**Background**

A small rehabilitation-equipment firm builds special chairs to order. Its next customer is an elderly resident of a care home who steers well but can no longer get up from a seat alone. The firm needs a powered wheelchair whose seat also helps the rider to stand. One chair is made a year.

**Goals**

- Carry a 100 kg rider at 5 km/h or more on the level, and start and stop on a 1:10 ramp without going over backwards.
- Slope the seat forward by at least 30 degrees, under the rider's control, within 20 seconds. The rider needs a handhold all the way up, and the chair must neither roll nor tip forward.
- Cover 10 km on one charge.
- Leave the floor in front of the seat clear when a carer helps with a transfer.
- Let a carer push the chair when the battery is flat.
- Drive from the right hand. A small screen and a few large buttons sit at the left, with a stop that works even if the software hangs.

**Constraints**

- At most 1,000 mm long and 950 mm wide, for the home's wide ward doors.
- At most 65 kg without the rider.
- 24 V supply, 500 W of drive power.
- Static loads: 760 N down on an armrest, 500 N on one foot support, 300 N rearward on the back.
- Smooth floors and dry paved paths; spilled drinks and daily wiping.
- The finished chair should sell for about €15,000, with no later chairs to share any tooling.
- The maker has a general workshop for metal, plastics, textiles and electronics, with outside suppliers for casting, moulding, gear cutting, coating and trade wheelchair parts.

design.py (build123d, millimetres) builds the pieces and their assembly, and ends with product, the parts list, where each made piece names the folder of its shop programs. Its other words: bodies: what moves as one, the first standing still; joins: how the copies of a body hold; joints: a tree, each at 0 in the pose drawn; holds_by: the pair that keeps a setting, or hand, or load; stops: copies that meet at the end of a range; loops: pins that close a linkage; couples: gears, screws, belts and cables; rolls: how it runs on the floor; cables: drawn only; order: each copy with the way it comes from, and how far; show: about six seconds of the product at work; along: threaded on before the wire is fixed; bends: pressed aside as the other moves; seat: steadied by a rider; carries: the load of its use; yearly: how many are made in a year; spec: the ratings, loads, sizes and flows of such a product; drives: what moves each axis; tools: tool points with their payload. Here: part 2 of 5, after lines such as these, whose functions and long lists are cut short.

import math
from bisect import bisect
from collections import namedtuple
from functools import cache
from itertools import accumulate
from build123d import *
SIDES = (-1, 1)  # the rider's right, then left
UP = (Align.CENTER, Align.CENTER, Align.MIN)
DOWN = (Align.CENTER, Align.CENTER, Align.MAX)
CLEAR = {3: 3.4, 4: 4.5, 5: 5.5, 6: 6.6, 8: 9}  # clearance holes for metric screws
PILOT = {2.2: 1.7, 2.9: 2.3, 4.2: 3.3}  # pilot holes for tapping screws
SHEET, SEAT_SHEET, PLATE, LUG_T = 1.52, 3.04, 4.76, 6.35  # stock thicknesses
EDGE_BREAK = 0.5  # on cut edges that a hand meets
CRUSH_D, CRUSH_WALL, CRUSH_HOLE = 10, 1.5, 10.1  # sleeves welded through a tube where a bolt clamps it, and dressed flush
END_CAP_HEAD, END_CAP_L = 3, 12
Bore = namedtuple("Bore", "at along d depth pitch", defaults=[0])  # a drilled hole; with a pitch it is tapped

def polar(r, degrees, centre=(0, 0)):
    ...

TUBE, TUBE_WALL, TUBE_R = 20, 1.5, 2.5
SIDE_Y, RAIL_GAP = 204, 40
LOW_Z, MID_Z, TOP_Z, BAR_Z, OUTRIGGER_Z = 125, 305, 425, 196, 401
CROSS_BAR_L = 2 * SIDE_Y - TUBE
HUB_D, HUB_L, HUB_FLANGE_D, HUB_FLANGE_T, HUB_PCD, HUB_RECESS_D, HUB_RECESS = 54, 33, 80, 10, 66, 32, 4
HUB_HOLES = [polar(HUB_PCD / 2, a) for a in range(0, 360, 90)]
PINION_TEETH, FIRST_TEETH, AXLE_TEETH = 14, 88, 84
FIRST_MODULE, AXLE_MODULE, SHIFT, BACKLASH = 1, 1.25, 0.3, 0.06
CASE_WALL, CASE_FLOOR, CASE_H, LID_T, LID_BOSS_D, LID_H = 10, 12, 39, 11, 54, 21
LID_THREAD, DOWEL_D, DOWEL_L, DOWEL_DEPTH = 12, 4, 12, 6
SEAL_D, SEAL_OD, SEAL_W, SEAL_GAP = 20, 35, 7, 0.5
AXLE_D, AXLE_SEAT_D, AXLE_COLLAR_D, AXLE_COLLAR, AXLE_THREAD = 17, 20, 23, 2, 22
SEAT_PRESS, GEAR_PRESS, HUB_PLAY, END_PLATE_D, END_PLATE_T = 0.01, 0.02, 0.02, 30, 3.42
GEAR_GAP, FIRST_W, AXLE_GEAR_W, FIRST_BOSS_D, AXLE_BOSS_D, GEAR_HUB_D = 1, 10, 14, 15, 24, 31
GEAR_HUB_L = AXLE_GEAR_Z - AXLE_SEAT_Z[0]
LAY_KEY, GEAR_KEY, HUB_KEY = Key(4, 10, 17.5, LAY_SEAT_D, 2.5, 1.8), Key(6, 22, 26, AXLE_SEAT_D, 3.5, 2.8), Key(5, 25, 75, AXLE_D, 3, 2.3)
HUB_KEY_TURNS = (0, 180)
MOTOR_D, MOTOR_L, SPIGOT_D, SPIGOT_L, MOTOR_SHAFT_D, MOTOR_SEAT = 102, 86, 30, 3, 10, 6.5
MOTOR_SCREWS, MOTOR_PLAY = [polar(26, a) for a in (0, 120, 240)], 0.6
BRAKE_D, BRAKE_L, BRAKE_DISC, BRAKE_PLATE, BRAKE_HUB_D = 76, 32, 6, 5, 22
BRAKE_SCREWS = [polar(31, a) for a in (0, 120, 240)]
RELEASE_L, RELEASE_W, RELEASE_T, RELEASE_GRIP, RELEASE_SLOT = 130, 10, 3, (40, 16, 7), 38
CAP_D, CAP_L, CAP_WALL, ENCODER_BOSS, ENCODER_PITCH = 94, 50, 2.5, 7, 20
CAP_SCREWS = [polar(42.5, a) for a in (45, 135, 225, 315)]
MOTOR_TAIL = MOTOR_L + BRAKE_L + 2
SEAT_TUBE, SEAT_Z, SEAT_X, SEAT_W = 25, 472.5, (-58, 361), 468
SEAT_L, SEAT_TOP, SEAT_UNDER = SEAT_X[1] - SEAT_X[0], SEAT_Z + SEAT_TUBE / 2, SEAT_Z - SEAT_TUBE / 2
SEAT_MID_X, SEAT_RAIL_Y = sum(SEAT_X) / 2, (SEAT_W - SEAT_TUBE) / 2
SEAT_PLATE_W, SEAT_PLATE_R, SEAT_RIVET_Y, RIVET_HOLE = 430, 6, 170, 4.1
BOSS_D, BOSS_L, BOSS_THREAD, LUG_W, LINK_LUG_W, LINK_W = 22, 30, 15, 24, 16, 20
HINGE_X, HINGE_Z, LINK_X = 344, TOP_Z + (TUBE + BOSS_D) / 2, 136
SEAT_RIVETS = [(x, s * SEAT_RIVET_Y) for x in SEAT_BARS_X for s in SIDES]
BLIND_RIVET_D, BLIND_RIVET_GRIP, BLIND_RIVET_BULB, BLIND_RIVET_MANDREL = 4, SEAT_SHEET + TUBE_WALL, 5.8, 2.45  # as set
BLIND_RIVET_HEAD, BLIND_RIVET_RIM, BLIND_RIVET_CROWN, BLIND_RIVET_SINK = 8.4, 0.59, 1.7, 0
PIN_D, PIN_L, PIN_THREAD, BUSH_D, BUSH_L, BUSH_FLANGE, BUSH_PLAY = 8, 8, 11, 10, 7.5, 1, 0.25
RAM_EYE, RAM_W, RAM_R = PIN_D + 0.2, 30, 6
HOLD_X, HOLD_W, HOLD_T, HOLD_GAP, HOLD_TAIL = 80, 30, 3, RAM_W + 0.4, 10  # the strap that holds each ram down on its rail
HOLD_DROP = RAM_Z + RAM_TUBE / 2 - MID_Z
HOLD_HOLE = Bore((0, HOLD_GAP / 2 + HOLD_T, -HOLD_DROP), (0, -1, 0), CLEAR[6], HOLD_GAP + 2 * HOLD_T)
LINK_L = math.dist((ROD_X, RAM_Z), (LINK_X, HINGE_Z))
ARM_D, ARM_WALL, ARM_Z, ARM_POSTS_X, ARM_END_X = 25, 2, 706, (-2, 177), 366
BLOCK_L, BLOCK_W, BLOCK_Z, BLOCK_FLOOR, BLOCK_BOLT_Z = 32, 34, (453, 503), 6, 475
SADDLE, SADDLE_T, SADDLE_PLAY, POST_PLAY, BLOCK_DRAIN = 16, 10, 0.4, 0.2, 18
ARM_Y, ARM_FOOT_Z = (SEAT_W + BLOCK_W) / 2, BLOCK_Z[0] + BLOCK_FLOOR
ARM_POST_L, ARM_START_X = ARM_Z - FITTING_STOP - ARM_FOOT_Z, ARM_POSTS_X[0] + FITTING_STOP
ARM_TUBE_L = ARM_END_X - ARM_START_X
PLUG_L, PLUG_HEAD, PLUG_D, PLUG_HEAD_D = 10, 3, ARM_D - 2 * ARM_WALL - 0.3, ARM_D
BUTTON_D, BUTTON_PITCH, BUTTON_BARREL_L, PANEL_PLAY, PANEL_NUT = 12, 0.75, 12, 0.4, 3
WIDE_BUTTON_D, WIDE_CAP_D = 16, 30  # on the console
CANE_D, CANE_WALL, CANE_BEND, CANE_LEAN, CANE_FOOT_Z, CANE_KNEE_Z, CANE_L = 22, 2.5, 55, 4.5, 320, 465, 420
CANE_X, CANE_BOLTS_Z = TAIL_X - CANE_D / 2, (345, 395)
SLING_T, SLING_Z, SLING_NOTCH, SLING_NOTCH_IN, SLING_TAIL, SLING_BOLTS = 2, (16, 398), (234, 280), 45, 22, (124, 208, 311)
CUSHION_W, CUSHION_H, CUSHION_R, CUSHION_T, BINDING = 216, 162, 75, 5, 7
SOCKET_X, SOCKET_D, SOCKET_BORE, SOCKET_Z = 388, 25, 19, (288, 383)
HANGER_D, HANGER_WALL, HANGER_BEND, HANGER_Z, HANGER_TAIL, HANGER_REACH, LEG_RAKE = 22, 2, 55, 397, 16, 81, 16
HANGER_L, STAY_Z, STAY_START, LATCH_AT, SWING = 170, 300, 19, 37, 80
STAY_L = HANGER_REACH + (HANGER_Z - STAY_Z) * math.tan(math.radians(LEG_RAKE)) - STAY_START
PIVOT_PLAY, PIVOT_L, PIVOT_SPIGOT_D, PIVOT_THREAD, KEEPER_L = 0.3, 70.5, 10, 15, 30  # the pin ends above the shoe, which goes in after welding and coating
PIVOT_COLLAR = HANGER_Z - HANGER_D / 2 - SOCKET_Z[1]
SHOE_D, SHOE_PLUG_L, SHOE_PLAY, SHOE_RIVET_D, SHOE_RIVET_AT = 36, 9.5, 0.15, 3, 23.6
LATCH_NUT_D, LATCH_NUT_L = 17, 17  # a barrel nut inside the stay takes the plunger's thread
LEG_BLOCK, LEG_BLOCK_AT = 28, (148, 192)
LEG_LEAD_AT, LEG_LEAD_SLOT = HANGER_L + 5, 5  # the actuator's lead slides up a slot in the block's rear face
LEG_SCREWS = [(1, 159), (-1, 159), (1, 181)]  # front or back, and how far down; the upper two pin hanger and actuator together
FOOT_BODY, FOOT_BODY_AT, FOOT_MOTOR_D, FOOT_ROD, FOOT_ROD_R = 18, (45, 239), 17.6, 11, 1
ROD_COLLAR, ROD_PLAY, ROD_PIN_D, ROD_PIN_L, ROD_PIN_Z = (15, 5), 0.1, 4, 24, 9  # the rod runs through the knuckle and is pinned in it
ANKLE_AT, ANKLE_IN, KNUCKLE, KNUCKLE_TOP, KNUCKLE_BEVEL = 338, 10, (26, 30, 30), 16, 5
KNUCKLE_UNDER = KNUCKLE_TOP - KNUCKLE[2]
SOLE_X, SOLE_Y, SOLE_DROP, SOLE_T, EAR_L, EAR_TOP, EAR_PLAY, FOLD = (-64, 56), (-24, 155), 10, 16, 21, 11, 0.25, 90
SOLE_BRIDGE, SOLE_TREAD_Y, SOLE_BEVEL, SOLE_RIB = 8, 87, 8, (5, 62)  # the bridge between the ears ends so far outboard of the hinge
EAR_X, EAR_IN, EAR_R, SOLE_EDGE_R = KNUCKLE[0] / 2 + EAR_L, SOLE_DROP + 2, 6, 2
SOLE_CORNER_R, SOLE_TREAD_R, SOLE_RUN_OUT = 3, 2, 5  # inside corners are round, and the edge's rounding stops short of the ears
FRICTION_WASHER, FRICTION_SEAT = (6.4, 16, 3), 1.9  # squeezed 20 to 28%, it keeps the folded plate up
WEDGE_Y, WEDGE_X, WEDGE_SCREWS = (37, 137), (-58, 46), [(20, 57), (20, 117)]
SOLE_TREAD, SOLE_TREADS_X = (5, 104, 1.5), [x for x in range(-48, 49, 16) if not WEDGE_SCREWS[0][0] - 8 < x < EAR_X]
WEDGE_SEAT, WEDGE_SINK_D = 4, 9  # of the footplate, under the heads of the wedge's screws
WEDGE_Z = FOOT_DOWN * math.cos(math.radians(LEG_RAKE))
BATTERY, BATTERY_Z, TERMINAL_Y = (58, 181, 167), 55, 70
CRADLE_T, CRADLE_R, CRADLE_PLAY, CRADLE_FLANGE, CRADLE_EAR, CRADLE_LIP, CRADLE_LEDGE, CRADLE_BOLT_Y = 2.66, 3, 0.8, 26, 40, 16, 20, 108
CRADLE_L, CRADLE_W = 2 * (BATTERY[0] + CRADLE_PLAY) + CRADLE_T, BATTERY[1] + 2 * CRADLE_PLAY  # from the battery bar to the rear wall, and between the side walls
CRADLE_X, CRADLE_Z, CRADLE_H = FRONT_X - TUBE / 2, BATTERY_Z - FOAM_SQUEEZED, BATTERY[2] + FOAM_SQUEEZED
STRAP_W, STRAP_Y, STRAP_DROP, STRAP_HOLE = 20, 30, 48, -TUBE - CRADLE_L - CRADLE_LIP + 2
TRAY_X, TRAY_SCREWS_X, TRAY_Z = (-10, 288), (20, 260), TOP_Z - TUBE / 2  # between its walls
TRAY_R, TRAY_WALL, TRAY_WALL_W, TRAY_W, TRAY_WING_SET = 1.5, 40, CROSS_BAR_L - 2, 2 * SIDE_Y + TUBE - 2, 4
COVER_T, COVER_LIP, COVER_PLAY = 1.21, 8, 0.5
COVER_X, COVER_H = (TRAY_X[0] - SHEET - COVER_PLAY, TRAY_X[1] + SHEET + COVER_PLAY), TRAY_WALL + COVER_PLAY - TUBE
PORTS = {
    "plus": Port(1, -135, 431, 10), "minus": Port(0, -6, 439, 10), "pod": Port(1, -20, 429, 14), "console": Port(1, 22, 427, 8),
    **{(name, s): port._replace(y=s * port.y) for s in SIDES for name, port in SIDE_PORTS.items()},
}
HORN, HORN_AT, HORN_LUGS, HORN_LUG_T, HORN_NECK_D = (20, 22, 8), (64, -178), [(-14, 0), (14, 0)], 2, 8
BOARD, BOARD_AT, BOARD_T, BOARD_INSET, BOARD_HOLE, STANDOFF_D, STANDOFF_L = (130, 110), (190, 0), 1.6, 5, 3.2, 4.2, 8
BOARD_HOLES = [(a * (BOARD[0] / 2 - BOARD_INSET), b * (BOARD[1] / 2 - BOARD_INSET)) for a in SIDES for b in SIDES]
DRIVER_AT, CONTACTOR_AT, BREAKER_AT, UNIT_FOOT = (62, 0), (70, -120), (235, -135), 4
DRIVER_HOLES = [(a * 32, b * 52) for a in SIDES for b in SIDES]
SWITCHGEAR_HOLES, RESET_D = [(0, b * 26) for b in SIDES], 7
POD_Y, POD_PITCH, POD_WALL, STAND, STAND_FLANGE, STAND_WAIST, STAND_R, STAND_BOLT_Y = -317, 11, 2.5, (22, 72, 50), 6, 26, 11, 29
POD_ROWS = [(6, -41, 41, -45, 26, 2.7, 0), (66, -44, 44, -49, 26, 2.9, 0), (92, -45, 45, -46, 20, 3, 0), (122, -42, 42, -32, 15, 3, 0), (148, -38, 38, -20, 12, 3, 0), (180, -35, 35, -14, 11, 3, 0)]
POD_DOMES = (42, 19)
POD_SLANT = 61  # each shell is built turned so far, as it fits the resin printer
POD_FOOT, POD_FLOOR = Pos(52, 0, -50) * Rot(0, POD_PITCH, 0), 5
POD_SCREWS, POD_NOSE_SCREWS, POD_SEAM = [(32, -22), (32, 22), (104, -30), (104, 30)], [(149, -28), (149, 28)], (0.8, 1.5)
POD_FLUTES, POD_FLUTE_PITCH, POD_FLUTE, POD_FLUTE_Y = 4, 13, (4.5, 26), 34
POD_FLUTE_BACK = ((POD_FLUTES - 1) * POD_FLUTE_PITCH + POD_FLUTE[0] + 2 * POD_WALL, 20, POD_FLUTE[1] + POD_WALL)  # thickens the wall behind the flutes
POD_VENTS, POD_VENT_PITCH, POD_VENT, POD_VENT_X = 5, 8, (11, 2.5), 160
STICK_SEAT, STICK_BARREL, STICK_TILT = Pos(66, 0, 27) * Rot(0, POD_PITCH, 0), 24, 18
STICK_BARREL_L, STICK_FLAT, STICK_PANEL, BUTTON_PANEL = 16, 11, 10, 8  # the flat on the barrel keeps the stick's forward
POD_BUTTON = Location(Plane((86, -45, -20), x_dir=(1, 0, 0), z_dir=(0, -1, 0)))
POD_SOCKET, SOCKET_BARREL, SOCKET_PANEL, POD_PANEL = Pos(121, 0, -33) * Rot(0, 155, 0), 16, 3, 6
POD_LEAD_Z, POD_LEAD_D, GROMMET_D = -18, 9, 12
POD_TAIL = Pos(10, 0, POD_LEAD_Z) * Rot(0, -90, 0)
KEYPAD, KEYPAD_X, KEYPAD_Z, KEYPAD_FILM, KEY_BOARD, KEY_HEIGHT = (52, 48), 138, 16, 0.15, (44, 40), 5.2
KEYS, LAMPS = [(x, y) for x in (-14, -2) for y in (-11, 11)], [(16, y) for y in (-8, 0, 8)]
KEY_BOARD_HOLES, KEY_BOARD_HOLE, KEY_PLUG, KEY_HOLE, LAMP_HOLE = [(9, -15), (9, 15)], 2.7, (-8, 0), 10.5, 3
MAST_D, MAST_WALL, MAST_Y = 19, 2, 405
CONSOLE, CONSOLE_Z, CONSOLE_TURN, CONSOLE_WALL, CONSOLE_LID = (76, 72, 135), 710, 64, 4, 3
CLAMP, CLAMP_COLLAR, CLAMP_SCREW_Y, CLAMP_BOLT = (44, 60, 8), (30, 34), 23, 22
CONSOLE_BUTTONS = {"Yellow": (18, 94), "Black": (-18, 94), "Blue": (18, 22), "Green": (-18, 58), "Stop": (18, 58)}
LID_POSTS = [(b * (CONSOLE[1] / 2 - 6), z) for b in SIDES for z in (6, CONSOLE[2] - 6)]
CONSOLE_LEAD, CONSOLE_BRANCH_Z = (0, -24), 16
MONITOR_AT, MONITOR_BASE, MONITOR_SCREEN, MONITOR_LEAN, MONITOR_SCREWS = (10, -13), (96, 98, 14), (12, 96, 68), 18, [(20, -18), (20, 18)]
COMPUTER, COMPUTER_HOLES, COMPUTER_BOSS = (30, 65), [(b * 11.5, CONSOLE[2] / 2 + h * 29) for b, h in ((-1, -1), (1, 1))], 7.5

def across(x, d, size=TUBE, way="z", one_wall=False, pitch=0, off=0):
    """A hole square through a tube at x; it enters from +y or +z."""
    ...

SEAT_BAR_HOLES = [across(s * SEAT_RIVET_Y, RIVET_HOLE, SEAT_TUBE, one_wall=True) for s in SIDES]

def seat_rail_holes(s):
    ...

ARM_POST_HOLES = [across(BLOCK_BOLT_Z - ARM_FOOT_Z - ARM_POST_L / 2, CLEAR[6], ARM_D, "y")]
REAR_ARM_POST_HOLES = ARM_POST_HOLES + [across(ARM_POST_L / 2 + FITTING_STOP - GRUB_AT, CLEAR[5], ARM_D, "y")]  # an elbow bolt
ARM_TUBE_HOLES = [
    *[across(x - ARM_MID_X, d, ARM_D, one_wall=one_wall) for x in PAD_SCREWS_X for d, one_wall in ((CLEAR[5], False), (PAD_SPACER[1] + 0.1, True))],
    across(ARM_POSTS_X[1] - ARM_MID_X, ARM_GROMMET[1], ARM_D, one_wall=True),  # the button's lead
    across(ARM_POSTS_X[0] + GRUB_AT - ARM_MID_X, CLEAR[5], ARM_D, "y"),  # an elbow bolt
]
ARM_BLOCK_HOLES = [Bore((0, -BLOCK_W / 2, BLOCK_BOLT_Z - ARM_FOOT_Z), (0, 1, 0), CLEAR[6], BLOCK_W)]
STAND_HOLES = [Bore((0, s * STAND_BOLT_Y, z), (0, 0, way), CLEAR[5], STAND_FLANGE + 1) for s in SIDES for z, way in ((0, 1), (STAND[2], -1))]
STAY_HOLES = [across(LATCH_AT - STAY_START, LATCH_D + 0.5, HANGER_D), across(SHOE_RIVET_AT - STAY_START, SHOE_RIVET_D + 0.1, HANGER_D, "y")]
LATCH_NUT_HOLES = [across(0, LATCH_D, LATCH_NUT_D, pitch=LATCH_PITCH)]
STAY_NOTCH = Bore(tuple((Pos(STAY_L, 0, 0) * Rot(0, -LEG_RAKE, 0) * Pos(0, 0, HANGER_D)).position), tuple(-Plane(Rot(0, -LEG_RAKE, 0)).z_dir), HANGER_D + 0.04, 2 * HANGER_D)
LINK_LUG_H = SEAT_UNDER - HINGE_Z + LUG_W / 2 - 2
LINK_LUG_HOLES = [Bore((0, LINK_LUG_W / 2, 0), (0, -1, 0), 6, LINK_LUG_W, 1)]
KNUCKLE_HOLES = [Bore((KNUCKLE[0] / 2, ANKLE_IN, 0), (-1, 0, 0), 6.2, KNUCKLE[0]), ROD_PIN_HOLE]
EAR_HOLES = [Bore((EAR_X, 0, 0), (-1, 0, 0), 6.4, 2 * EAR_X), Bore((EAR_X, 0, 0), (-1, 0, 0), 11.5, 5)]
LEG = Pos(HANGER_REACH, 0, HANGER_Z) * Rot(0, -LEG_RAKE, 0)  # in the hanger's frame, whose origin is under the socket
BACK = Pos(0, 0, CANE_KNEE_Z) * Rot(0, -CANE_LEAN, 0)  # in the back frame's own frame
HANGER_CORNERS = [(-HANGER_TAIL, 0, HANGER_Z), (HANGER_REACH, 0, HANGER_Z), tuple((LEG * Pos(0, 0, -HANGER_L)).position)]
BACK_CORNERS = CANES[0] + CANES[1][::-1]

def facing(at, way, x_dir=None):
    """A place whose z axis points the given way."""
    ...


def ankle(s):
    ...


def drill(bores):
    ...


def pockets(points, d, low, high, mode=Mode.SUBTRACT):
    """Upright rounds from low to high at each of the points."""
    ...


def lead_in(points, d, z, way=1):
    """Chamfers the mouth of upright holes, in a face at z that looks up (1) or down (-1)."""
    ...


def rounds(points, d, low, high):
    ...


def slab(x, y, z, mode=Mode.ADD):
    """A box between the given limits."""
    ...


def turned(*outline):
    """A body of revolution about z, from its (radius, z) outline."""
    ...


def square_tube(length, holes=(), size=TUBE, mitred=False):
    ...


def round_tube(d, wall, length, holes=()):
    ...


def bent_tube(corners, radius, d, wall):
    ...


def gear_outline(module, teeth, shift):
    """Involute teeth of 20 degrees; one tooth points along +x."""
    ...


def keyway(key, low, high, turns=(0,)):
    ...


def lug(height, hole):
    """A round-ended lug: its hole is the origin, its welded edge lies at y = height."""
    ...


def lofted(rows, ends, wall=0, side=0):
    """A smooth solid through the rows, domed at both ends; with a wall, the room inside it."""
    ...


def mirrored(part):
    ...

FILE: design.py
def gear(module, teeth, width, boss_d, key, hub_l=0):
    """A spur wheel from z = 0 up, with a low boss that bears on a bearing's inner ring; a hub reaches down from it."""
    with BuildPart() as wheel:
        extrude(gear_outline(module, teeth, -SHIFT), width, dir=(0, 0, 1))
        rounds([(0, 0)], boss_d, width, width + GEAR_GAP)
        if hub_l:
            rounds([(0, 0)], GEAR_HUB_D, -hub_l, 0)
        pockets([(0, 0)], key.shaft, -hub_l, width + GEAR_GAP)
        lead_in([(0, 0)], key.shaft, -hub_l, -1)
        keyway(key, -hub_l, width + GEAR_GAP)
    return wheel.part


def make_first_gear():
    return gear(FIRST_MODULE, FIRST_TEETH, FIRST_W, FIRST_BOSS_D, LAY_KEY)


def make_axle_gear():
    return gear(AXLE_MODULE, AXLE_TEETH, AXLE_GEAR_W, AXLE_BOSS_D, GEAR_KEY, GEAR_HUB_L)


def make_hub():
    r, bore, recess, floor, c = HUB_D / 2, AXLE_D / 2, HUB_RECESS_D / 2, HUB_L - HUB_RECESS, 2
    with BuildPart() as hub:
        add(turned((bore, 0), (HUB_FLANGE_D / 2, 0), (HUB_FLANGE_D / 2, HUB_FLANGE_T), (r, HUB_FLANGE_T), (r, HUB_L - c), (r - c, HUB_L), (recess, HUB_L), (recess, floor), (bore, floor)))
        chamfer(hub.edges().filter_by(GeomType.CIRCLE).group_by(SortBy.RADIUS)[-1], EDGE_BREAK)
        pockets(HUB_HOLES, 6, 0, HUB_FLANGE_T)
        lead_in([(0, 0)], AXLE_D, 0, -1)
        lead_in([(0, 0)], HUB_RECESS_D, HUB_L)
        keyway(HUB_KEY, 0, floor, HUB_KEY_TURNS)
    return hub.part


def make_end_plate():
    with BuildPart() as plate:
        Cylinder(END_PLATE_D / 2, END_PLATE_T, align=UP)
        Hole(CLEAR[8] / 2)
    return plate.part


def make_brake_cap():
    """Its rim lies on the motor's rear face at z = 0."""
    inside = CAP_L - CAP_WALL
    with BuildPart() as cap:
        Cylinder(CAP_D / 2, CAP_L, align=UP)
        chamfer(cap.edges().group_by(Axis.Z)[-1], 1)
        pockets([(0, 0)], CAP_D - 2 * CAP_WALL, 0, inside)
        rounds(CAP_SCREWS, 7.5, 0, inside)
        pockets(CAP_SCREWS, CLEAR[3], 0, CAP_L)
        bosses = [(0, s * ENCODER_PITCH / 2) for s in SIDES]
        rounds(bosses, 7, inside - ENCODER_BOSS, inside)
        pockets(bosses, PILOT[2.9], inside - ENCODER_BOSS, CAP_L - 1)
        with Locations(facing((-CAP_D / 2, 0, CAP_L - 12), (1, 0, 0))):
            Cylinder(3, 4 * CAP_WALL, mode=Mode.SUBTRACT)  # brake and encoder lead
        slab((-CAP_D / 2, 0), (-RELEASE_SLOT / 2, RELEASE_SLOT / 2), (0, BRAKE_DISC), Mode.SUBTRACT)  # for the release lever
    return cap.part


# Seat


def make_right_seat_rail():
    return square_tube(SEAT_L, seat_rail_holes(-1), SEAT_TUBE, mitred=True)


def make_left_seat_rail():
    return square_tube(SEAT_L, seat_rail_holes(1), SEAT_TUBE, mitred=True)


def make_seat_end():
    return square_tube(SEAT_W, SEAT_BAR_HOLES, SEAT_TUBE, mitred=True)


def make_seat_bar():
    return square_tube(SEAT_W - 2 * SEAT_TUBE, SEAT_BAR_HOLES, SEAT_TUBE)


def make_hinge_lug():
    return lug(SEAT_UNDER - HINGE_Z, BUSH_D)


def make_link_lug():
    with BuildPart() as block:
        slab((-LINK_W / 2, LINK_W / 2), (-LINK_LUG_W / 2, LINK_LUG_W / 2), (SEAT_UNDER - HINGE_Z - LINK_LUG_H, SEAT_UNDER - HINGE_Z))
        drill(LINK_LUG_HOLES)
    return block.part


def make_seat_plate():
    with BuildPart() as plate:
        with BuildSketch():
            with Locations((SEAT_MID_X, 0)):
                RectangleRounded(SEAT_L, SEAT_PLATE_W, SEAT_PLATE_R)
            with Locations(*SEAT_RIVETS):
                Circle(RIVET_HOLE / 2 + 0.1, mode=Mode.SUBTRACT)
        extrude(amount=SEAT_SHEET)
        chamfer([edge for face in plate.faces().filter_by(Plane.XY) for edge in face.outer_wire().edges()], EDGE_BREAK)
    return plate.part


def make_link():
    with BuildPart() as link:
        with BuildSketch():
            SlotCenterToCenter(LINK_L, LINK_W)
            with GridLocations(LINK_L, 0, 2, 1):
                Circle(BUSH_D / 2, mode=Mode.SUBTRACT)
        extrude(amount=LUG_T)
    return link.part


def make_ram_strap():
    """Lies on the ram's tube at z = 0, and is bolted across the rail: it takes the links' pull when the rider leans on the raised armrests."""
    with BuildPart() as strap:
        for s in SIDES:
            add(bent_angle(Plane((0, s * HOLD_GAP / 2, 0), x_dir=(0, -s, 0), z_dir=(s, 0, 0)), HOLD_GAP / 2, HOLD_DROP + HOLD_TAIL, HOLD_W, HOLD_T, RAM_R))
        drill([HOLD_HOLE])
    return strap.part


def make_arm_block():
    """A socket for an arm post, with a saddle that lies on the seat rail at +y."""
    low, high = BLOCK_Z
    with BuildPart() as block:
        slab((-BLOCK_L / 2, BLOCK_L / 2), (-BLOCK_W / 2, BLOCK_W / 2), (low - ARM_FOOT_Z, high - ARM_FOOT_Z))
        for z in ((SEAT_TOP, SEAT_TOP + SADDLE_T), (low, SEAT_UNDER - SADDLE_PLAY)):
            slab((-BLOCK_L / 2, BLOCK_L / 2), (BLOCK_W / 2, BLOCK_W / 2 + SADDLE), [v - ARM_FOOT_Z for v in z])
        pockets([(0, 0)], ARM_D + POST_PLAY, 0, high - ARM_FOOT_Z)
        pockets([(0, 0)], BLOCK_DRAIN, -BLOCK_FLOOR, 0)  # also for the button's lead
        drill(ARM_BLOCK_HOLES)
    return block.part


def make_arm_post():
    return round_tube(ARM_D, ARM_WALL, ARM_POST_L, ARM_POST_HOLES)


def make_rear_arm_post():
    return round_tube(ARM_D, ARM_WALL, ARM_POST_L, REAR_ARM_POST_HOLES)


def make_arm_tube():
    return round_tube(ARM_D, ARM_WALL, ARM_TUBE_L, ARM_TUBE_HOLES)


def make_arm_plug():
    """Welded into the arm tube, and tapped M12 x 0.75 for the button."""
    r, head, bore = PLUG_D / 2, PLUG_HEAD_D / 2, BUTTON_D / 2
    return turned((bore, -PLUG_L), (r - 0.6, -PLUG_L), (r, 0.6 - PLUG_L), (r, 0), (head, 0), (head, PLUG_HEAD - 1), (head - 1, PLUG_HEAD), (bore, PLUG_HEAD))


# Back


def back_frame_holes():
    low = [Bore((CANE_D / 2, s * SIDE_Y, z), (-1, 0, 0), CRUSH_HOLE, CANE_D) for s in SIDES for z in CANE_BOLTS_Z]
    way = tuple(-Plane(BACK).x_dir)
    return low + [Bore(tuple((BACK * Pos(CANE_D / 2, s * SIDE_Y, z)).position), way, CLEAR[4], CANE_D) for s in SIDES for z in SLING_BOLTS]


def make_back_frame():
    with BuildPart() as frame:
        add(bent_tube(BACK_CORNERS, CANE_BEND, CANE_D, CANE_WALL))
        drill(back_frame_holes())
    return frame.part


def make_back_sling():
    """Runs behind the canes and wraps forward round each."""
    with BuildPart() as sling:
        with BuildSketch(Plane.XY.offset(SLING_Z[0])):
            SlotCenterToCenter(2 * SIDE_Y, CANE_D + 2 * SLING_T, rotation=90)
            SlotCenterToCenter(2 * SIDE_Y, CANE_D, rotation=90, mode=Mode.SUBTRACT)
            Rectangle(CANE_D, 2 * (SIDE_Y - SLING_TAIL), align=(Align.MIN, Align.CENTER), mode=Mode.SUBTRACT)
        extrude(amount=SLING_Z[1] - SLING_Z[0])
        for s in SIDES:
            slab((-CANE_D, CANE_D), (s * (SIDE_Y - SLING_NOTCH_IN), s * (SIDE_Y + CANE_D)), SLING_NOTCH, Mode.SUBTRACT)
        drill([Bore((CANE_D, s * SIDE_Y, z), (-1, 0, 0), CLEAR[4], 2 * CANE_D) for s in SIDES for z in SLING_BOLTS])
    return sling.part


def cushion_layer(more, thickness):
    """Its top edge lies on y = 0."""
    with BuildPart() as layer:
        with BuildSketch() as outline:
            Rectangle(CUSHION_W + 2 * more, CUSHION_H + more, align=(Align.CENTER, Align.MAX))
            fillet(outline.vertices().group_by(Axis.Y)[0], CUSHION_R + more)
        extrude(amount=thickness)
    return layer.part


def make_cushion():
    return cushion_layer(0, CUSHION_T)


def make_cushion_backing():
    return cushion_layer(BINDING, SLING_T)


# Leg rests


def hanger_holes():
    screw = LEG * Pos(HANGER_D / 2, 0, -LEG_SCREWS[0][1])
    return [Bore((0, 0, HANGER_Z + HANGER_D / 2), (0, 0, -1), PIVOT_SPIGOT_D, HANGER_D), Bore(tuple(screw.position), tuple(-Plane(LEG).x_dir), 3.1, HANGER_D)]


def make_hanger():
    with BuildPart() as tube:
        add(bent_tube(HANGER_CORNERS, HANGER_BEND, HANGER_D, HANGER_WALL))
        drill(hanger_holes())
    return tube.part


def make_stay():
    """Starts at x = 0, and is notched to the hanger at its far end."""
    with BuildPart() as stay:
        with Locations((STAY_L / 2 - 2, 0, 0)):
            add(round_tube(HANGER_D, HANGER_WALL, STAY_L - 4))
        drill([*STAY_HOLES, STAY_NOTCH])
    return stay.part


def make_pivot_pin():
    """Its collar rests on the socket at z = 0; the spigot is plug-welded into the hanger, and the foot tapped M6 for the keeper pin."""
    r, collar, spigot, top = (SOCKET_BORE - PIVOT_PLAY) / 2, HANGER_D / 2, PIVOT_SPIGOT_D / 2 - 0.05, PIVOT_COLLAR + HANGER_D + 2
    return turned((0, PIVOT_THREAD - PIVOT_L), (3, PIVOT_THREAD - PIVOT_L), (3, -PIVOT_L), (r - 1, -PIVOT_L), (r, 1 - PIVOT_L), (r, 0), (collar, 0), (collar, PIVOT_COLLAR), (spigot, PIVOT_COLLAR), (spigot, top - 0.5), (spigot - 0.5, top), (0, top))


def make_stay_shoe():
    """Plugs the stay and bears on the socket; its two horns meet the web at the ends of the swing."""
    web, far = PLATE / 2, SHOE_D
    with BuildPart() as shoe:
        with BuildSketch():
            Circle(SHOE_D / 2)
            Rectangle(STAY_START - SHOE_PLAY, HANGER_D + 2, align=(Align.MIN, Align.CENTER))
            Circle(SOCKET_D / 2 + 0.3, mode=Mode.SUBTRACT)
            Polygon((0, web), (-far, web), polar(2 * far, 180 + SWING / 2), polar(far, 180 + SWING, polar(web, SWING - 90)), polar(web, SWING - 90), align=None, mode=Mode.SUBTRACT)
        extrude(amount=HANGER_D / 2, both=True)
        with Locations(facing((STAY_START - SHOE_PLAY, 0, 0), (1, 0, 0))):
            Cylinder(HANGER_D / 2 - HANGER_WALL - SHOE_PLAY, SHOE_PLUG_L, align=UP)
        drill([across(SHOE_RIVET_AT, SHOE_RIVET_D + 0.2, HANGER_D, "y")])
    return shoe.part


def make_latch_nut():
    with BuildPart() as nut:
        Cylinder(LATCH_NUT_D / 2, LATCH_NUT_L, rotation=(0, 90, 0))
        drill(LATCH_NUT_HOLES)
    return nut.part


def make_leg_block():
    """Covers the joint of hanger and foot actuator; z counts as along the leg."""
    top, bottom = LEG_BLOCK_AT
    with BuildPart() as block:
        slab((-LEG_BLOCK / 2, LEG_BLOCK / 2), (-LEG_BLOCK / 2, LEG_BLOCK / 2), (-bottom, -top))
        chamfer(block.edges().filter_by(Axis.Z), 1)
        pockets([(0, 0)], HANGER_D + 0.3, -HANGER_L, -top)
        half = FOOT_BODY / 2 + 0.15
        slab((-half, half), (-half, half), (-bottom, -HANGER_L), Mode.SUBTRACT)
        drill([Bore((s * LEG_BLOCK / 2, 0, -at), (-s, 0, 0), CLEAR[3], LEG_BLOCK / 2) for s, at in LEG_SCREWS])
        drill([Bore((-LEG_BLOCK / 2, 0, -LEG_LEAD_AT), (1, 0, 0), LEG_LEAD_SLOT, LEG_BLOCK / 2)])  # the actuator's lead
        slab((-LEG_BLOCK / 2, 0), (-LEG_LEAD_SLOT / 2, LEG_LEAD_SLOT / 2), (-bottom, -LEG_LEAD_AT), Mode.SUBTRACT)
    return block.part


def make_knuckle():
    long, wide, _ = KNUCKLE
    socket = (FOOT_ROD + ROD_PLAY) / 2
    with BuildPart() as block:
        slab((-long / 2, long / 2), (ANKLE_IN + SOLE_DROP - wide, ANKLE_IN + SOLE_DROP), (KNUCKLE_UNDER, KNUCKLE_TOP))
        chamfer(block.edges().group_by(Axis.Z)[0].sort_by(Axis.Y)[-1], KNUCKLE_BEVEL)  # the footplate's bridge folds past it
        slab((-socket, socket), (-socket, socket), (KNUCKLE_UNDER, KNUCKLE_TOP), Mode.SUBTRACT)
        drill(KNUCKLE_HOLES)
    return block.part


def sole_outline():
    (heel, toe), (outer, inner) = SOLE_X, SOLE_Y
    with BuildSketch() as outline:
        Polygon((heel, outer), (EAR_X, outer), (toe, 17), (toe, inner), (heel, inner), align=None)
        fillet(outline.vertices().group_by(Axis.Y)[-1], 22)
        fillet(outline.vertices().filter_by(lambda v: v.X > toe - 1 and v.Y < inner / 2), 30)
        fillet(outline.vertices().filter_by(lambda v: v.X < heel + 1 and v.Y < 0), 5)
    return outline.sketch


def footplate():
    """Its hinge is the x axis, and it reaches inboard along +y; the bridge between its ears bears up under the knuckle."""
    heel, (outer, inner), top, half = SOLE_X[0], SOLE_Y, -SOLE_DROP, KNUCKLE[0] / 2
    gap = (-half - EAR_PLAY, half + EAR_PLAY)
    with BuildPart() as plate:
        extrude(Pos(0, 0, top - SOLE_T) * sole_outline(), SOLE_T)
        fillet(plate.edges().group_by(Axis.Z)[-1], SOLE_EDGE_R)
        with BuildSketch(Plane.XY.offset(top)):
            with Locations(*[(s * EAR_X, outer) for s in SIDES]):
                Circle(SOLE_RUN_OUT)
            add(sole_outline(), mode=Mode.INTERSECT)
        extrude(amount=-SOLE_EDGE_R)
        with BuildSketch(Plane.YZ):  # it thins toward its free end
            Polygon((WEDGE_Y[1], top - SOLE_T), (inner, top - SOLE_T), (inner, top - SOLE_T + SOLE_BEVEL), align=None)
        extrude(amount=-heel, both=True, mode=Mode.SUBTRACT)
        with BuildSketch(Plane.YZ):
            with Locations(((outer + EAR_IN) / 2, (EAR_TOP + top - 8) / 2)):
                RectangleRounded(EAR_IN - outer, EAR_TOP - top + 8, EAR_R)
        extrude(amount=EAR_X, both=True)
        with BuildSketch(Plane.YZ.offset(EAR_X - SOLE_RIB[0])):  # a rib runs out from the front ear
            Polygon((SOLE_DROP, top), (SOLE_RIB[1], top), (SOLE_DROP, 0), align=None)
        extrude(amount=SOLE_RIB[0])
        fillet(plate.edges().filter_by(Axis.Z).sort_by_distance((EAR_X - SOLE_RIB[0], EAR_IN, top / 2))[0], SOLE_CORNER_R)
        slab(gap, (outer, 2 * SOLE_DROP), (top, EAR_TOP), Mode.SUBTRACT)
        slab(gap, (outer, SOLE_DROP), (KNUCKLE_UNDER, top), Mode.SUBTRACT)
        with BuildSketch(Plane.XY.offset(top)):  # the window in which the knuckle turns
            with Locations((0, -SOLE_BRIDGE)):
                RectangleRounded(2 * gap[1], SOLE_BRIDGE + SOLE_DROP + SOLE_CORNER_R, SOLE_CORNER_R, align=(Align.CENTER, Align.MIN))
        extrude(amount=-SOLE_T, mode=Mode.SUBTRACT)
        with BuildSketch(Plane.XY.offset(top)):  # the friction washer's seat is open upward
            with Locations((gap[0] - FRICTION_SEAT, -FRICTION_WASHER[1] / 2 - SOLE_CORNER_R)):
                RectangleRounded(*KNUCKLE[:2], SOLE_CORNER_R, align=Align.MIN)
        extrude(amount=EAR_TOP - top, mode=Mode.SUBTRACT)
        with BuildSketch(Plane.XY.offset(top)):  # tread
            with Locations(*[(x, SOLE_TREAD_Y) for x in SOLE_TREADS_X]):
                RectangleRounded(*SOLE_TREAD[:2], SOLE_TREAD_R)
        extrude(amount=-SOLE_TREAD[2], mode=Mode.SUBTRACT)
        drill(EAR_HOLES)
        pockets(WEDGE_SCREWS, CLEAR[4], top - SOLE_T, top)
        pockets(WEDGE_SCREWS, WEDGE_SINK_D, top - SOLE_T + WEDGE_SEAT, top)
    return plate.part


def make_right_footplate():
    return footplate()


def make_left_footplate():
    return mirrored(footplate())


def make_wedge():
    """Hangs under the footplate at z = 0, with a level sole that stands on the floor while the rider gets up."""
    slope = math.tan(math.radians(LEG_RAKE))
    depth = ((ankle(-1) * Pos(0, 0, -SOLE_DROP - SOLE_T)).position.Z - WEDGE_Z) / math.cos(math.radians(LEG_RAKE))
    rear, front = WEDGE_X
    high = (depth + front * slope) * math.cos(math.radians(LEG_RAKE))
    with BuildPart() as wedge:
        with BuildSketch(Plane.XZ):
            Polygon((rear, 0), (rear, -depth - rear * slope), polar(high, -90 - LEG_RAKE, (front, 0)), (front, 0), align=None)
        extrude(amount=(WEDGE_Y[1] - WEDGE_Y[0]) / 2, both=True)
        pockets([(x, y - sum(WEDGE_Y) / 2) for x, y in WEDGE_SCREWS], PILOT[4.2], -16, 0)
    return wedge.part


# Battery cradle and tray


def bent_angle(plane, a, b, width, t=CRADLE_T, r=CRADLE_R):
    """Sheet bent square at the plane's origin, its inside corner: the legs reach a along x and b along y."""
    with BuildPart() as angle:
        with BuildSketch(plane):
            for grow, mode in ((t, Mode.ADD), (0, Mode.SUBTRACT)):
                with Locations((-grow, -grow)):
                    RectangleRounded(2 * (a + b), 2 * (a + b), r + grow, align=(Align.MIN, Align.MIN), mode=mode)
            with Locations((-t, -t)):
                Rectangle(a + t, b + t, align=(Align.MIN, Align.MIN), mode=Mode.INTERSECT)
        extrude(amount=width / 2, both=True)
    return angle.part


def make_cradle():
    """Folded from one blank; the floor's top is z = 0, and the side flanges bear on the battery bar at x = 0."""
    half, high, bend = CRADLE_W / 2, CRADLE_H, CRADLE_R + CRADLE_T
    inner = CRADLE_W - 2 * CRADLE_R
    ear = [BAR_Z - CRADLE_Z + s * CRADLE_EAR / 2 for s in SIDES]
    with BuildPart() as cradle:
        slab((CRADLE_R - CRADLE_L, -bend), (-inner / 2, inner / 2), (-CRADLE_T, 0))
        for s in SIDES:
            long = CRADLE_L - CRADLE_R - bend
            add(bent_angle(Plane((-bend - long / 2, s * half, 0), x_dir=(0, -s, 0), z_dir=(-s, 0, 0)), 10, high, long))
            add(bent_angle(Plane((-CRADLE_T, s * (half + CRADLE_T), sum(ear) / 2), x_dir=(-1, 0, 0), z_dir=(0, 0, -s)), 10, CRADLE_FLANGE, ear[1] - ear[0]))
        add(bent_angle(Plane((-CRADLE_L, 0, 0), x_dir=(1, 0, 0), z_dir=(0, -1, 0)), 10, high - 10, inner))
        add(bent_angle(Plane((-CRADLE_L - CRADLE_T, 0, high - CRADLE_T), x_dir=(-1, 0, 0), z_dir=(0, -1, 0)), CRADLE_LEDGE, 20, inner))
        add(bent_angle(Plane((-CRADLE_T, 0, 0), x_dir=(-1, 0, 0), z_dir=(0, 1, 0)), 10, CRADLE_LIP, inner))
        drill([Bore((0, s * CRADLE_BOLT_Y, BAR_Z - CRADLE_Z), (-1, 0, 0), CLEAR[6], CRADLE_T) for s in SIDES])
        pockets([(STRAP_HOLE + TUBE, s * STRAP_Y) for s in SIDES], CLEAR[4], high - CRADLE_T, high)
    return cradle.part


def make_battery_strap():
    """Lies on the batteries and hooks down over the battery bar; its inside corner is the origin."""
    with BuildPart() as strap:
        add(bent_angle(Plane((0, 0, 0), x_dir=(-1, 0, 0), z_dir=(0, -1, 0)), 8 - STRAP_HOLE, STRAP_DROP, STRAP_W))
        pockets([(STRAP_HOLE, 0)], CLEAR[4], 0, CRADLE_T)
        drill([Bore((0, 0, BAR_Z - BATTERY_Z - BATTERY[2]), (1, 0, 0), CLEAR[4], CRADLE_T)])
    return strap.part


def moved(points, by):
    return [(x + by[0], y + by[1]) for x, y in points]


UNIT_SCREWS = moved(DRIVER_HOLES, DRIVER_AT) + moved(SWITCHGEAR_HOLES, CONTACTOR_AT) + moved(SWITCHGEAR_HOLES, BREAKER_AT)
TRAY_SCREWS = [(x, s * SIDE_Y) for s in SIDES for x in TRAY_SCREWS_X]


def tray_floor():
    """The flat between the walls' bends, with a wing under each top rail."""
    holes = ((TRAY_SCREWS, CLEAR[4]), (UNIT_SCREWS, PILOT[4.2]), (moved(BOARD_HOLES, BOARD_AT), STANDOFF_D), ([BREAKER_AT], RESET_D + 3), ([HORN_AT], HORN_NECK_D + 0.5), (moved(HORN_LUGS, HORN_AT), PILOT[2.9]))
    with BuildSketch() as floor:
        with Locations((sum(TRAY_X) / 2, 0)):
            Rectangle(TRAY_X[1] - TRAY_X[0] - 2 * TRAY_R, TRAY_WALL_W)
            RectangleRounded(TRAY_X[1] - TRAY_X[0] - 2 * TRAY_WING_SET, TRAY_W, 6)
        for points, d in holes:
            with Locations(*points):
                Circle(d / 2, mode=Mode.SUBTRACT)
    return floor.sketch

def make_tray():
    """Screwed under the top rails, which are the sides of the box; every lead passes its front or rear wall in a grommet"""
    with BuildPart() as tray:
        extrude(tray_floor(), SHEET)
        for x, s in zip(TRAY_X, SIDES):
            add(bent_angle(Plane((x, 0, SHEET), x_dir=(-s, 0, 0), z_dir=(0, s, 0)), TRAY_WING_SET, TRAY_WALL, TRAY_WALL_W, SHEET, TRAY_R))
        drill([Bore((TRAY_X[wall], y, z - TRAY_Z + SHEET), (SIDES[wall], 0, 0), hole, SHEET) for wall, y, z, hole in PORTS.values()])
    return tray.part


def make_tray_cover():
    """Its flanges lie on the top rails at z = 0, and its lips hang over the tray's walls; a bead of sealant shuts the corners"""
    half, middle, long = CROSS_BAR_L / 2, sum(COVER_X) / 2, COVER_X[1] - COVER_X[0] - 2 * TRAY_R
    with BuildPart() as cover:
        slab((middle - long / 2, middle + long / 2), (TRAY_R - half, half - TRAY_R), (COVER_H, COVER_H + COVER_T))
        for x, s in zip(COVER_X, SIDES):
            add(bent_angle(Plane((x, 0, COVER_H), x_dir=(-s, 0, 0), z_dir=(0, -s, 0)), COVER_LIP, COVER_LIP, 2 * (half - TRAY_R), COVER_T, TRAY_R))
            add(bent_angle(Plane((middle, s * half, COVER_H), x_dir=(0, -s, 0), z_dir=(s, 0, 0)), COVER_LIP, COVER_H / 2, long, COVER_T, TRAY_R))
            add(bent_angle(Plane((middle, s * (half + COVER_T), COVER_T), x_dir=(0, s, 0), z_dir=(s, 0, 0)), TRAY_W / 2 - half - COVER_T, COVER_H / 2, long, COVER_T, TRAY_R))
        pockets(TRAY_SCREWS, CLEAR[5], 0, COVER_T)
    return cover.part


def circuit_board(size, holes, d):
    with BuildPart() as board:
        with BuildSketch():
            Rectangle(*size)
            with Locations(*holes):
                Circle(d / 2, mode=Mode.SUBTRACT)
        extrude(amount=BOARD_T)
    return board.part


def make_control_board():
    return circuit_board(BOARD, BOARD_HOLES, BOARD_HOLE)


def make_key_board():
    return circuit_board(KEY_BOARD, KEY_BOARD_HOLES, KEY_BOARD_HOLE)


# Joystick pod


def make_pod_stand():
    long, wide, high = STAND
    with BuildPart() as stand:
        with BuildSketch(Plane.YZ):
            Rectangle(wide, high, align=(Align.CENTER, Align.MIN))
            with Locations(*[(s * (STAND_WAIST + wide) / 2, high / 2) for s in SIDES]):
                RectangleRounded(wide, high - 2 * STAND_FLANGE, STAND_R, mode=Mode.SUBTRACT)
        extrude(amount=long / 2, both=True)
        drill(STAND_HOLES)
    return stand.part


def pad_on(place, size, radius, low, high):
    with BuildPart() as pad:
        with BuildSketch(Plane(place).offset(low)):
            RectangleRounded(*size, radius)
        extrude(amount=high - low)
    return pad.part


def panel_seat(place, d, outside, depth=POD_PANEL, panel=POD_PANEL):
    """A flat seat for a barrel of diameter d, with room for its nut behind."""
    with Locations(place):
        Cylinder(outside / 2, depth, align=DOWN)
        Cylinder(outside / 2, 8, align=UP, mode=Mode.SUBTRACT)
        Cylinder((d + PANEL_PLAY) / 2, depth, align=DOWN, mode=Mode.SUBTRACT)
        with Locations((0, 0, -panel)):
            Cylinder(d / 2 + 3.5, 8, align=DOWN, mode=Mode.SUBTRACT)


def pod_room(side, boss_d):
    """The inside of a half shell, less its screw bosses."""
    return lofted(POD_ROWS, POD_DOMES, POD_WALL, side) - [Pos(x, y, 0) * Cylinder(boss_d / 2, 120, mode=Mode.PRIVATE) for x, y in POD_SCREWS + POD_NOSE_SCREWS]


def slanted(shell):
    return Part([Rot(0, 0, POD_SLANT) * shell.solid()])


def make_pod_top():
    keys = Pos(KEYPAD_X, 0, 0)
    board = KEYPAD_Z - KEY_HEIGHT
    with BuildPart() as top:
        add(lofted(POD_ROWS, POD_DOMES, side=1))
        add(pad_on(keys, KEYPAD, 8, 4, KEYPAD_Z))
        add(pod_room(1, 8), mode=Mode.SUBTRACT)
        add(pad_on(keys, [v - 2 * POD_WALL for v in KEYPAD], 3, 2, KEYPAD_Z - POD_WALL), mode=Mode.SUBTRACT)
        panel_seat(STICK_SEAT, STICK_BARREL, 43, STICK_PANEL, STICK_PANEL)
        with Locations(STICK_SEAT * Pos(STICK_FLAT + PANEL_PLAY / 2, 0, 0)):
            Box(2, STICK_BARREL / 2, STICK_PANEL, align=(Align.MIN, Align.CENTER, Align.MAX))
        pockets(POD_SCREWS, PILOT[2.9], 0, 11)
        pockets(POD_NOSE_SCREWS, PILOT[2.9], 0, 7)
        bosses = moved(KEY_BOARD_HOLES, (KEYPAD_X, 0))
        rounds(bosses, 6, board, KEYPAD_Z - 1)
        pockets(bosses, PILOT[2.2], board, KEYPAD_Z)
        pockets(moved(KEYS, (KEYPAD_X, 0)), KEY_HOLE, board, KEYPAD_Z)
        pockets(moved(LAMPS, (KEYPAD_X, 0)), LAMP_HOLE, board, KEYPAD_Z)
    return slanted(top.part)


def make_pod_base():
    *back, back_h = POD_FLUTE_BACK
    flute_backs = [pad_on(POD_FOOT * Pos(0, s * (POD_FLUTE_Y - POD_WALL + back[1] / 2), 0), back, 1, 0, back_h) for s in SIDES]
    with BuildPart() as base:
        add(lofted(POD_ROWS, POD_DOMES, side=-1))
        rim = base.faces().filter_by(Plane.XY).sort_by(Axis.Z)[-1]
        with BuildSketch():  # a rebate, so that the top overhangs at the seam
            Rectangle(400, 200)
            add(Face(rim.outer_wire().offset_2d(-POD_SEAM[0])), mode=Mode.SUBTRACT)
        extrude(amount=POD_SEAM[1], dir=(0, 0, -1), mode=Mode.SUBTRACT)
        add(pad_on(POD_FOOT, (56, STAND[1]), 16, 0, 26))
        add(pod_room(-1, 10) - pad_on(POD_FOOT, (90, 90), 1, -20, POD_FLOOR) - flute_backs, mode=Mode.SUBTRACT)
        panel_seat(POD_BUTTON, BUTTON_D, 22, BUTTON_PANEL, BUTTON_PANEL)
        panel_seat(POD_SOCKET, SOCKET_BARREL, 28, panel=SOCKET_PANEL)
        panel_seat(POD_TAIL, GROMMET_D - PANEL_PLAY, 21, 10)
        pockets(POD_SCREWS + POD_NOSE_SCREWS, 3.2, -5, 0)
        pockets(POD_SCREWS + POD_NOSE_SCREWS, 6.5, -60, -4)
        for s in SIDES:
            with Locations(POD_FOOT * Pos(0, s * STAND_BOLT_Y, 0)):
                Cylinder(CLEAR[5] / 2, POD_FLOOR, align=UP, mode=Mode.SUBTRACT)
                with Locations((0, 0, POD_FLOOR)):
                    Cylinder(5.4, 30, align=UP, mode=Mode.SUBTRACT)
            with Locations(POD_FOOT * Pos(0, s * (POD_FLUTE_Y + 10), 0)):
                with GridLocations(POD_FLUTE_PITCH, 0, POD_FLUTES, 1):
                    Box(POD_FLUTE[0], 20, POD_FLUTE[1], align=UP, mode=Mode.SUBTRACT)
        with BuildSketch(Plane.XY.offset(-4)):
            with Locations((POD_VENT_X, 0)):
                with GridLocations(0, POD_VENT_PITCH, 1, POD_VENTS):
                    SlotOverall(*POD_VENT)
        extrude(amount=-20, mode=Mode.SUBTRACT)
    return slanted(base.part)


def make_keypad_film():
    """Smoked film without holes: the keys are pressed through it, and the lamps shine through it."""
    with BuildPart() as film:
        add(pad_on(Location(), [v - 2 for v in KEYPAD], 7, 0, KEYPAD_FILM))
    return film.part


# Console

CLAMP_SCREWS = [(a * 14, b * CLAMP_SCREW_Y) for a in SIDES for b in SIDES]


def make_console_box():
    """Open at +x, where the lid goes."""
    long, wide, high = CONSOLE
    rear, half, wall = long / 2 - CONSOLE_LID, wide / 2, CONSOLE_WALL
    with BuildPart() as box:
        slab((-long / 2, rear), (-half, half), (0, high))
        chamfer(box.edges().group_by(Axis.X)[0], 0.8)
        slab((wall - long / 2, rear), (3 - half, half - 3), (2 * wall, high - 2 * wall), Mode.SUBTRACT)
        for y, z in LID_POSTS:
            slab((wall - long / 2, rear), (y - 5, y + 5), (z - 5, z + 5))
        drill([Bore((rear, y, z), (-1, 0, 0), PILOT[2.9], 12) for y, z in LID_POSTS])
        pockets(CLAMP_SCREWS, PILOT[4.2], 0, 2 * wall)
        pockets(MONITOR_SCREWS, PILOT[4.2], high - 2 * wall, high)
        pockets([CONSOLE_LEAD], 7, 0, 3 * wall)
        pockets([(0, 0)], 6, high - 2 * wall, high)  # the monitor's lead
        drill([Bore((-long / 2, y, z), (1, 0, 0), WIDE_BUTTON_D + PANEL_PLAY, wall) for y, z in CONSOLE_BUTTONS.values()])
    return box.part


def make_console_lid():
    """Its outer face is z = 0; y runs up the box."""
    with BuildPart() as lid:
        slab((-CONSOLE[1] / 2, CONSOLE[1] / 2), (0, CONSOLE[2]), (0, CONSOLE_LID))
        rounds(COMPUTER_HOLES, 6.5, 0, CONSOLE_LID + COMPUTER_BOSS)
        pockets(COMPUTER_HOLES, PILOT[2.9], 2, CONSOLE_LID + COMPUTER_BOSS)
        pockets(LID_POSTS, 3.2, 0, CONSOLE_LID)
        with Locations(*[(0, y, 0) for y in (16, 22, CONSOLE[2] - 22, CONSOLE[2] - 16)]):
            Box(36, 2.5, 2 * CONSOLE_LID, mode=Mode.SUBTRACT)  # vents
    return lid.part


def make_console_clamp():
    """Its flange lies under the console at z = 0."""
    with BuildPart() as clamp:
        add(pad_on(Location(), CLAMP[:2], 4, -CLAMP[2], 0))
        add(pad_on(Location(), (CLAMP_COLLAR[0],) * 2, 8, -CLAMP_COLLAR[1], 0))
        pockets([(0, 0)], MAST_D + 0.3, -CLAMP_COLLAR[1], -CLAMP[2])
        pockets(CLAMP_SCREWS, CLEAR[4], -CLAMP[2], 0)
        pockets([CONSOLE_LEAD], 7, -CLAMP[2], 0)
        drill([Bore((-CLAMP_COLLAR[0] / 2, 0, -CLAMP_BOLT), (1, 0, 0), CLEAR[4], CLAMP_COLLAR[0])])
    return clamp.part


# Bought parts


def hexagon(across_flats, low, high, mode=Mode.ADD):
    extrude(Pos(0, 0, low) * Face(Wire.make_polygon([polar(across_flats / math.sqrt(3), 60 * k) for k in range(6)])), high - low, dir=(0, 0, 1), mode=mode)


def shank(d, length):
    return (0, -length), (0.4 * d, -length), (d / 2, 0.1 * d - length), (d / 2, 0)


@cache
def cap_screw(d, length):
    r = {3: 5.5, 4: 7, 5: 8.5, 6: 10}[d] / 2
    with BuildPart() as screw:
        add(turned(*shank(d, length), (r, 0), (r, 0.9 * d), (0.9 * r, d), (0, d)))
        hexagon({3: 2.5, 4: 3, 5: 4, 6: 5}[d], 0.45 * d, d, Mode.SUBTRACT)
    return screw.part


@cache
def button_screw(d, length):
    r, high = {3: 5.7, 4: 7.6, 5: 9.5, 6: 10.5}[d] / 2, 0.55 * d
    with BuildPart() as screw:
        add(turned(*shank(d, length), (r, 0), (r, 0.15 * high), (0.88 * r, 0.45 * high), (0.68 * r, 0.8 * high), (0.48 * r, high), (0, high)))
        hexagon({3: 2, 4: 2.5, 5: 3, 6: 4}[d], 0.3 * high, high, Mode.SUBTRACT)
    return screw.part


@cache
def hex_bolt(d, length):
    with BuildPart() as bolt:
        add(turned(*shank(d, length), (0, 0)))
        hexagon({6: 10, 8: 13}[d], 0, {6: 4, 8: 5.3}[d])
    return bolt.part


@cache
def tapping_screw(d, length):
    r, high = 0.95 * d, 0.83 * d
    with BuildPart() as screw:
        add(turned((0, -length), (0.1 * d, -length), (d / 2, 0.8 * d - length), (d / 2, 0), (r, 0), (r, 0.55 * high), (0.65 * r, high), (0, high)))
        with Locations((0, 0, high)):
            Box(r, 0.2 * d, high, mode=Mode.SUBTRACT)
            Box(0.2 * d, r, high, mode=Mode.SUBTRACT)
    return screw.part


@cache
def grub_screw(d, length):
    with BuildPart() as screw:
        add(turned(*shank(d, length), (0, 0)))
        hexagon(d / 2, -0.4 * length, 0, Mode.SUBTRACT)
    return screw.part


@cache
def lock_nut(d):
    flats, metal, high = {4: (7, 3.2, 5), 5: (8, 4.7, 6.2), 6: (10, 5.2, 7)}[d]
    with BuildPart() as nut:
        hexagon(flats, 0, metal)
        rounds([(0, 0)], 0.9 * flats, metal, high)
        pockets([(0, 0)], d, 0, high)
    return nut.part


@cache
def ring(bore, outside, high):
    return turned((bore / 2, 0), (outside / 2, 0), (outside / 2, high), (bore / 2, high))


def make_blind_rivet_body():
    bore, back = BLIND_RIVET_MANDREL / 2, -BLIND_RIVET_GRIP
    with BuildPart() as body:
        with BuildSketch(Plane.XZ):
            with BuildLine():
                Polyline((BLIND_RIVET_HEAD / 2, BLIND_RIVET_RIM), (BLIND_RIVET_HEAD / 2, 0), (BLIND_RIVET_D / 2, -BLIND_RIVET_SINK), (BLIND_RIVET_D / 2, back))
                Spline((BLIND_RIVET_D / 2, back), (BLIND_RIVET_BULB / 2, back - 0.4 * BLIND_RIVET_D), (0.54 * BLIND_RIVET_D, back - BLIND_RIVET_D), tangents=((1, 0), (-0.2, -1)))  # swollen by the mandrel
                Polyline((0.54 * BLIND_RIVET_D, back - BLIND_RIVET_D), (bore, back - BLIND_RIVET_D), (bore, BLIND_RIVET_CROWN))
                ThreePointArc((bore, BLIND_RIVET_CROWN), (0.32 * BLIND_RIVET_HEAD, BLIND_RIVET_RIM + 0.72 * (BLIND_RIVET_CROWN - BLIND_RIVET_RIM)), (BLIND_RIVET_HEAD / 2, BLIND_RIVET_RIM))
            make_face()
        revolve(axis=Axis.Z)
    return body.part


def make_blind_rivet_mandrel():
    top, tail = 0.3 * BLIND_RIVET_CROWN, -BLIND_RIVET_GRIP - BLIND_RIVET_D
    with BuildPart() as mandrel:
        with Locations((0, 0, (top + tail) / 2)):
            Cylinder(BLIND_RIVET_MANDREL / 2, top - tail)  # broken off inside the head
        with Locations((0, 0, tail - 0.2 * BLIND_RIVET_D)):
            Cylinder(0.46 * BLIND_RIVET_D, 0.4 * BLIND_RIVET_D)
        fillet(mandrel.edges().group_by(Axis.Z)[0], 0.25 * BLIND_RIVET_D)
    return mandrel.part


def solid_rivet(d, grip):
    """As set, with a head at each end of its grip."""
    head = [(d / 2, 0), (0.875 * d, 0), (0.72 * d, 0.32 * d), (0.4 * d, 0.54 * d), (0, 0.6 * d)]
    return turned(*head, *[(r, -grip - z) for r, z in head[::-1]])


def end_cap(size, wall, radius):
    """Its ribs are drawn as pressed flat in the tube, whose end is z = 0"""
    bore = size - 2 * wall + 0.04
    with BuildPart() as cap:
        add(pad_on(Location(), (size, size), radius, 0, END_CAP_HEAD))
        chamfer(cap.edges().group_by(Axis.Z)[-1], 1)
        add(pad_on(Location(), (bore, bore), radius - wall + 0.02, -END_CAP_L, 0))
        pockets([(0, 0)], bore - 4, -END_CAP_L, 0, Mode.SUBTRACT)
    return cap.part


def make_round_cap():
    """Its ribs are drawn as pressed flat in the cane, whose end is z = 0"""
    r, bore = CANE_D / 2, CANE_D / 2 - CANE_WALL + 0.02
    return turned((0, 0), (bore - 2, 0), (bore - 2, -END_CAP_L), (bore, -END_CAP_L), (bore, 0), (r, 0), (r, END_CAP_HEAD - 1), (r - 1, END_CAP_HEAD), (0, END_CAP_HEAD))


@cache
def shoulder_screw(length):
    """ISO 7379, 8 mm with an M6 thread; the shoulder's end is z = 0."""
    with BuildPart() as screw:
        add(turned(*shank(6, PIN_THREAD), (PIN_D / 2 - 0.01, 0), (PIN_D / 2 - 0.01, length), (6.5, length), (6.5, length + 5), (6, length + 5.5), (0, length + 5.5)))
        hexagon(4, length + 2.2, length + 5.5, Mode.SUBTRACT)
    return screw.part


@cache
def make_bush():
    """The flange's outer face is z = 0."""
    r, out = PIN_D / 2 + 0.02, BUSH_D / 2 + 0.03
    return turned((r, 0), (7.5, 0), (7.5, BUSH_FLANGE), (out, BUSH_FLANGE), (out, BUSH_L - 0.8), (out - 0.4, BUSH_L), (r, BUSH_L))


@cache
def inner_ring(bearing):
    bore, outside, wide = bearing
    return ring(bore, bore + 0.32 * (outside - bore), wide)


@cache
def outer_ring(bearing):
    """With the balls and both seals."""
    bore, outside, wide = bearing
    r, lip = (bore + 0.32 * (outside - bore)) / 2 + 0.05, (outside - 0.3 * (outside - bore)) / 2
    return turned((r, 0.3), (lip, 0.3), (lip, 0), (outside / 2, 0), (outside / 2, wide), (lip, wide), (lip, wide - 0.3), (r, wide - 0.3))


def make_dowel():
    r = DOWEL_D / 2
    return turned((0, 0), (r - 0.4, 0), (r, 0.4), (r, DOWEL_L - 0.4), (r - 0.4, DOWEL_L), (0, DOWEL_L))


def parallel_key(key):
    with BuildPart() as part:
        with BuildSketch(Plane.YZ.offset(key.shaft / 2 - key.seat)):
            with Locations((0, key.z)):
                SlotOverall(key.length - 0.1, key.width, rotation=90)
        extrude(amount=key.width)
    return part.part


def make_seal():
    """Its open side, with the lip, faces the grease at z = 0."""
    r, out, w = SEAL_D / 2, SEAL_OD / 2, SEAL_W
    return turned((out - 1.8, 0), (out - 0.4, 0), (out, 0.7), (out, w), (r + 1.5, w), (r + 1.4, 5), (r, 2), (r + 1.6, 0.4), (r + 2.6, 0.4), (r + 2.4, 5), (out - 1.8, 5))


def make_motor_stator():
    """Can, magnets, brushes, end shields and their bearings; the mounting face is z = 0."""
    r, long, bore = MOTOR_D / 2, MOTOR_L, MOTOR_SHAFT_D / 2 + 0.05
    with BuildPart() as stator:
        add(turned((bore, SPIGOT_L), (SPIGOT_D / 2 - 0.5, SPIGOT_L), (SPIGOT_D / 2 - 0.02, SPIGOT_L - 0.5), (SPIGOT_D / 2 - 0.02, 0), (r, 0), (r, -12), (r - 1, -12), (r - 1, 12 - long), (r, 12 - long), (r, -long), (bore, -long), (bore, 10 - long), (r - 4, 10 - long), (r - 4, -10), (bore, -10)))
        with BuildSketch(Plane.XY.offset(-56)):
            Circle(r - 4)
            Circle(r - 12, mode=Mode.SUBTRACT)
            with PolarLocations(r - 8, 4, 45):
                Rectangle(14, 12, mode=Mode.SUBTRACT)
        extrude(amount=40)
        for s in SIDES:
            slab((s * 14.1, s * (r - 3)), (-4, 4), (10 - long, 22 - long))
        pockets(MOTOR_SCREWS, 5, -9, 0)
        pockets(BRAKE_SCREWS, 4, -long, 9 - long)
        pockets(CAP_SCREWS, 3, -long, 8 - long)
    return stator.part


def make_motor_rotor():
    """Armature, commutator and shaft, with the pinion cut on its nose and a flat for the brake."""
    r = MOTOR_SHAFT_D / 2
    with BuildPart() as armature:
        add(turned((0, -MOTOR_TAIL), (r, -MOTOR_TAIL), (r, 10.1 - MOTOR_L), (14, 10.1 - MOTOR_L), (14, -62), (32, -62), (32, -56), (38.4, -56), (38.4, -16), (32, -16), (32, -11), (8, -11), (8, -10.1), (r, -10.1), (r, CASE_FLOOR + 1), (0, CASE_FLOOR + 1)))
        extrude(Pos(0, 0, CASE_FLOOR + 0.5) * gear_outline(FIRST_MODULE, PINION_TEETH, SHIFT), FIRST_W + 1, dir=(0, 0, 1))
        with Locations((0, 0, -36)):
            with PolarLocations(38.4, 12):
                Box(6, 2.5, 40, mode=Mode.SUBTRACT)
        slab((r - 1, r), (-r, r), (-MOTOR_TAIL, -MOTOR_L - 1), Mode.SUBTRACT)
    return armature.part
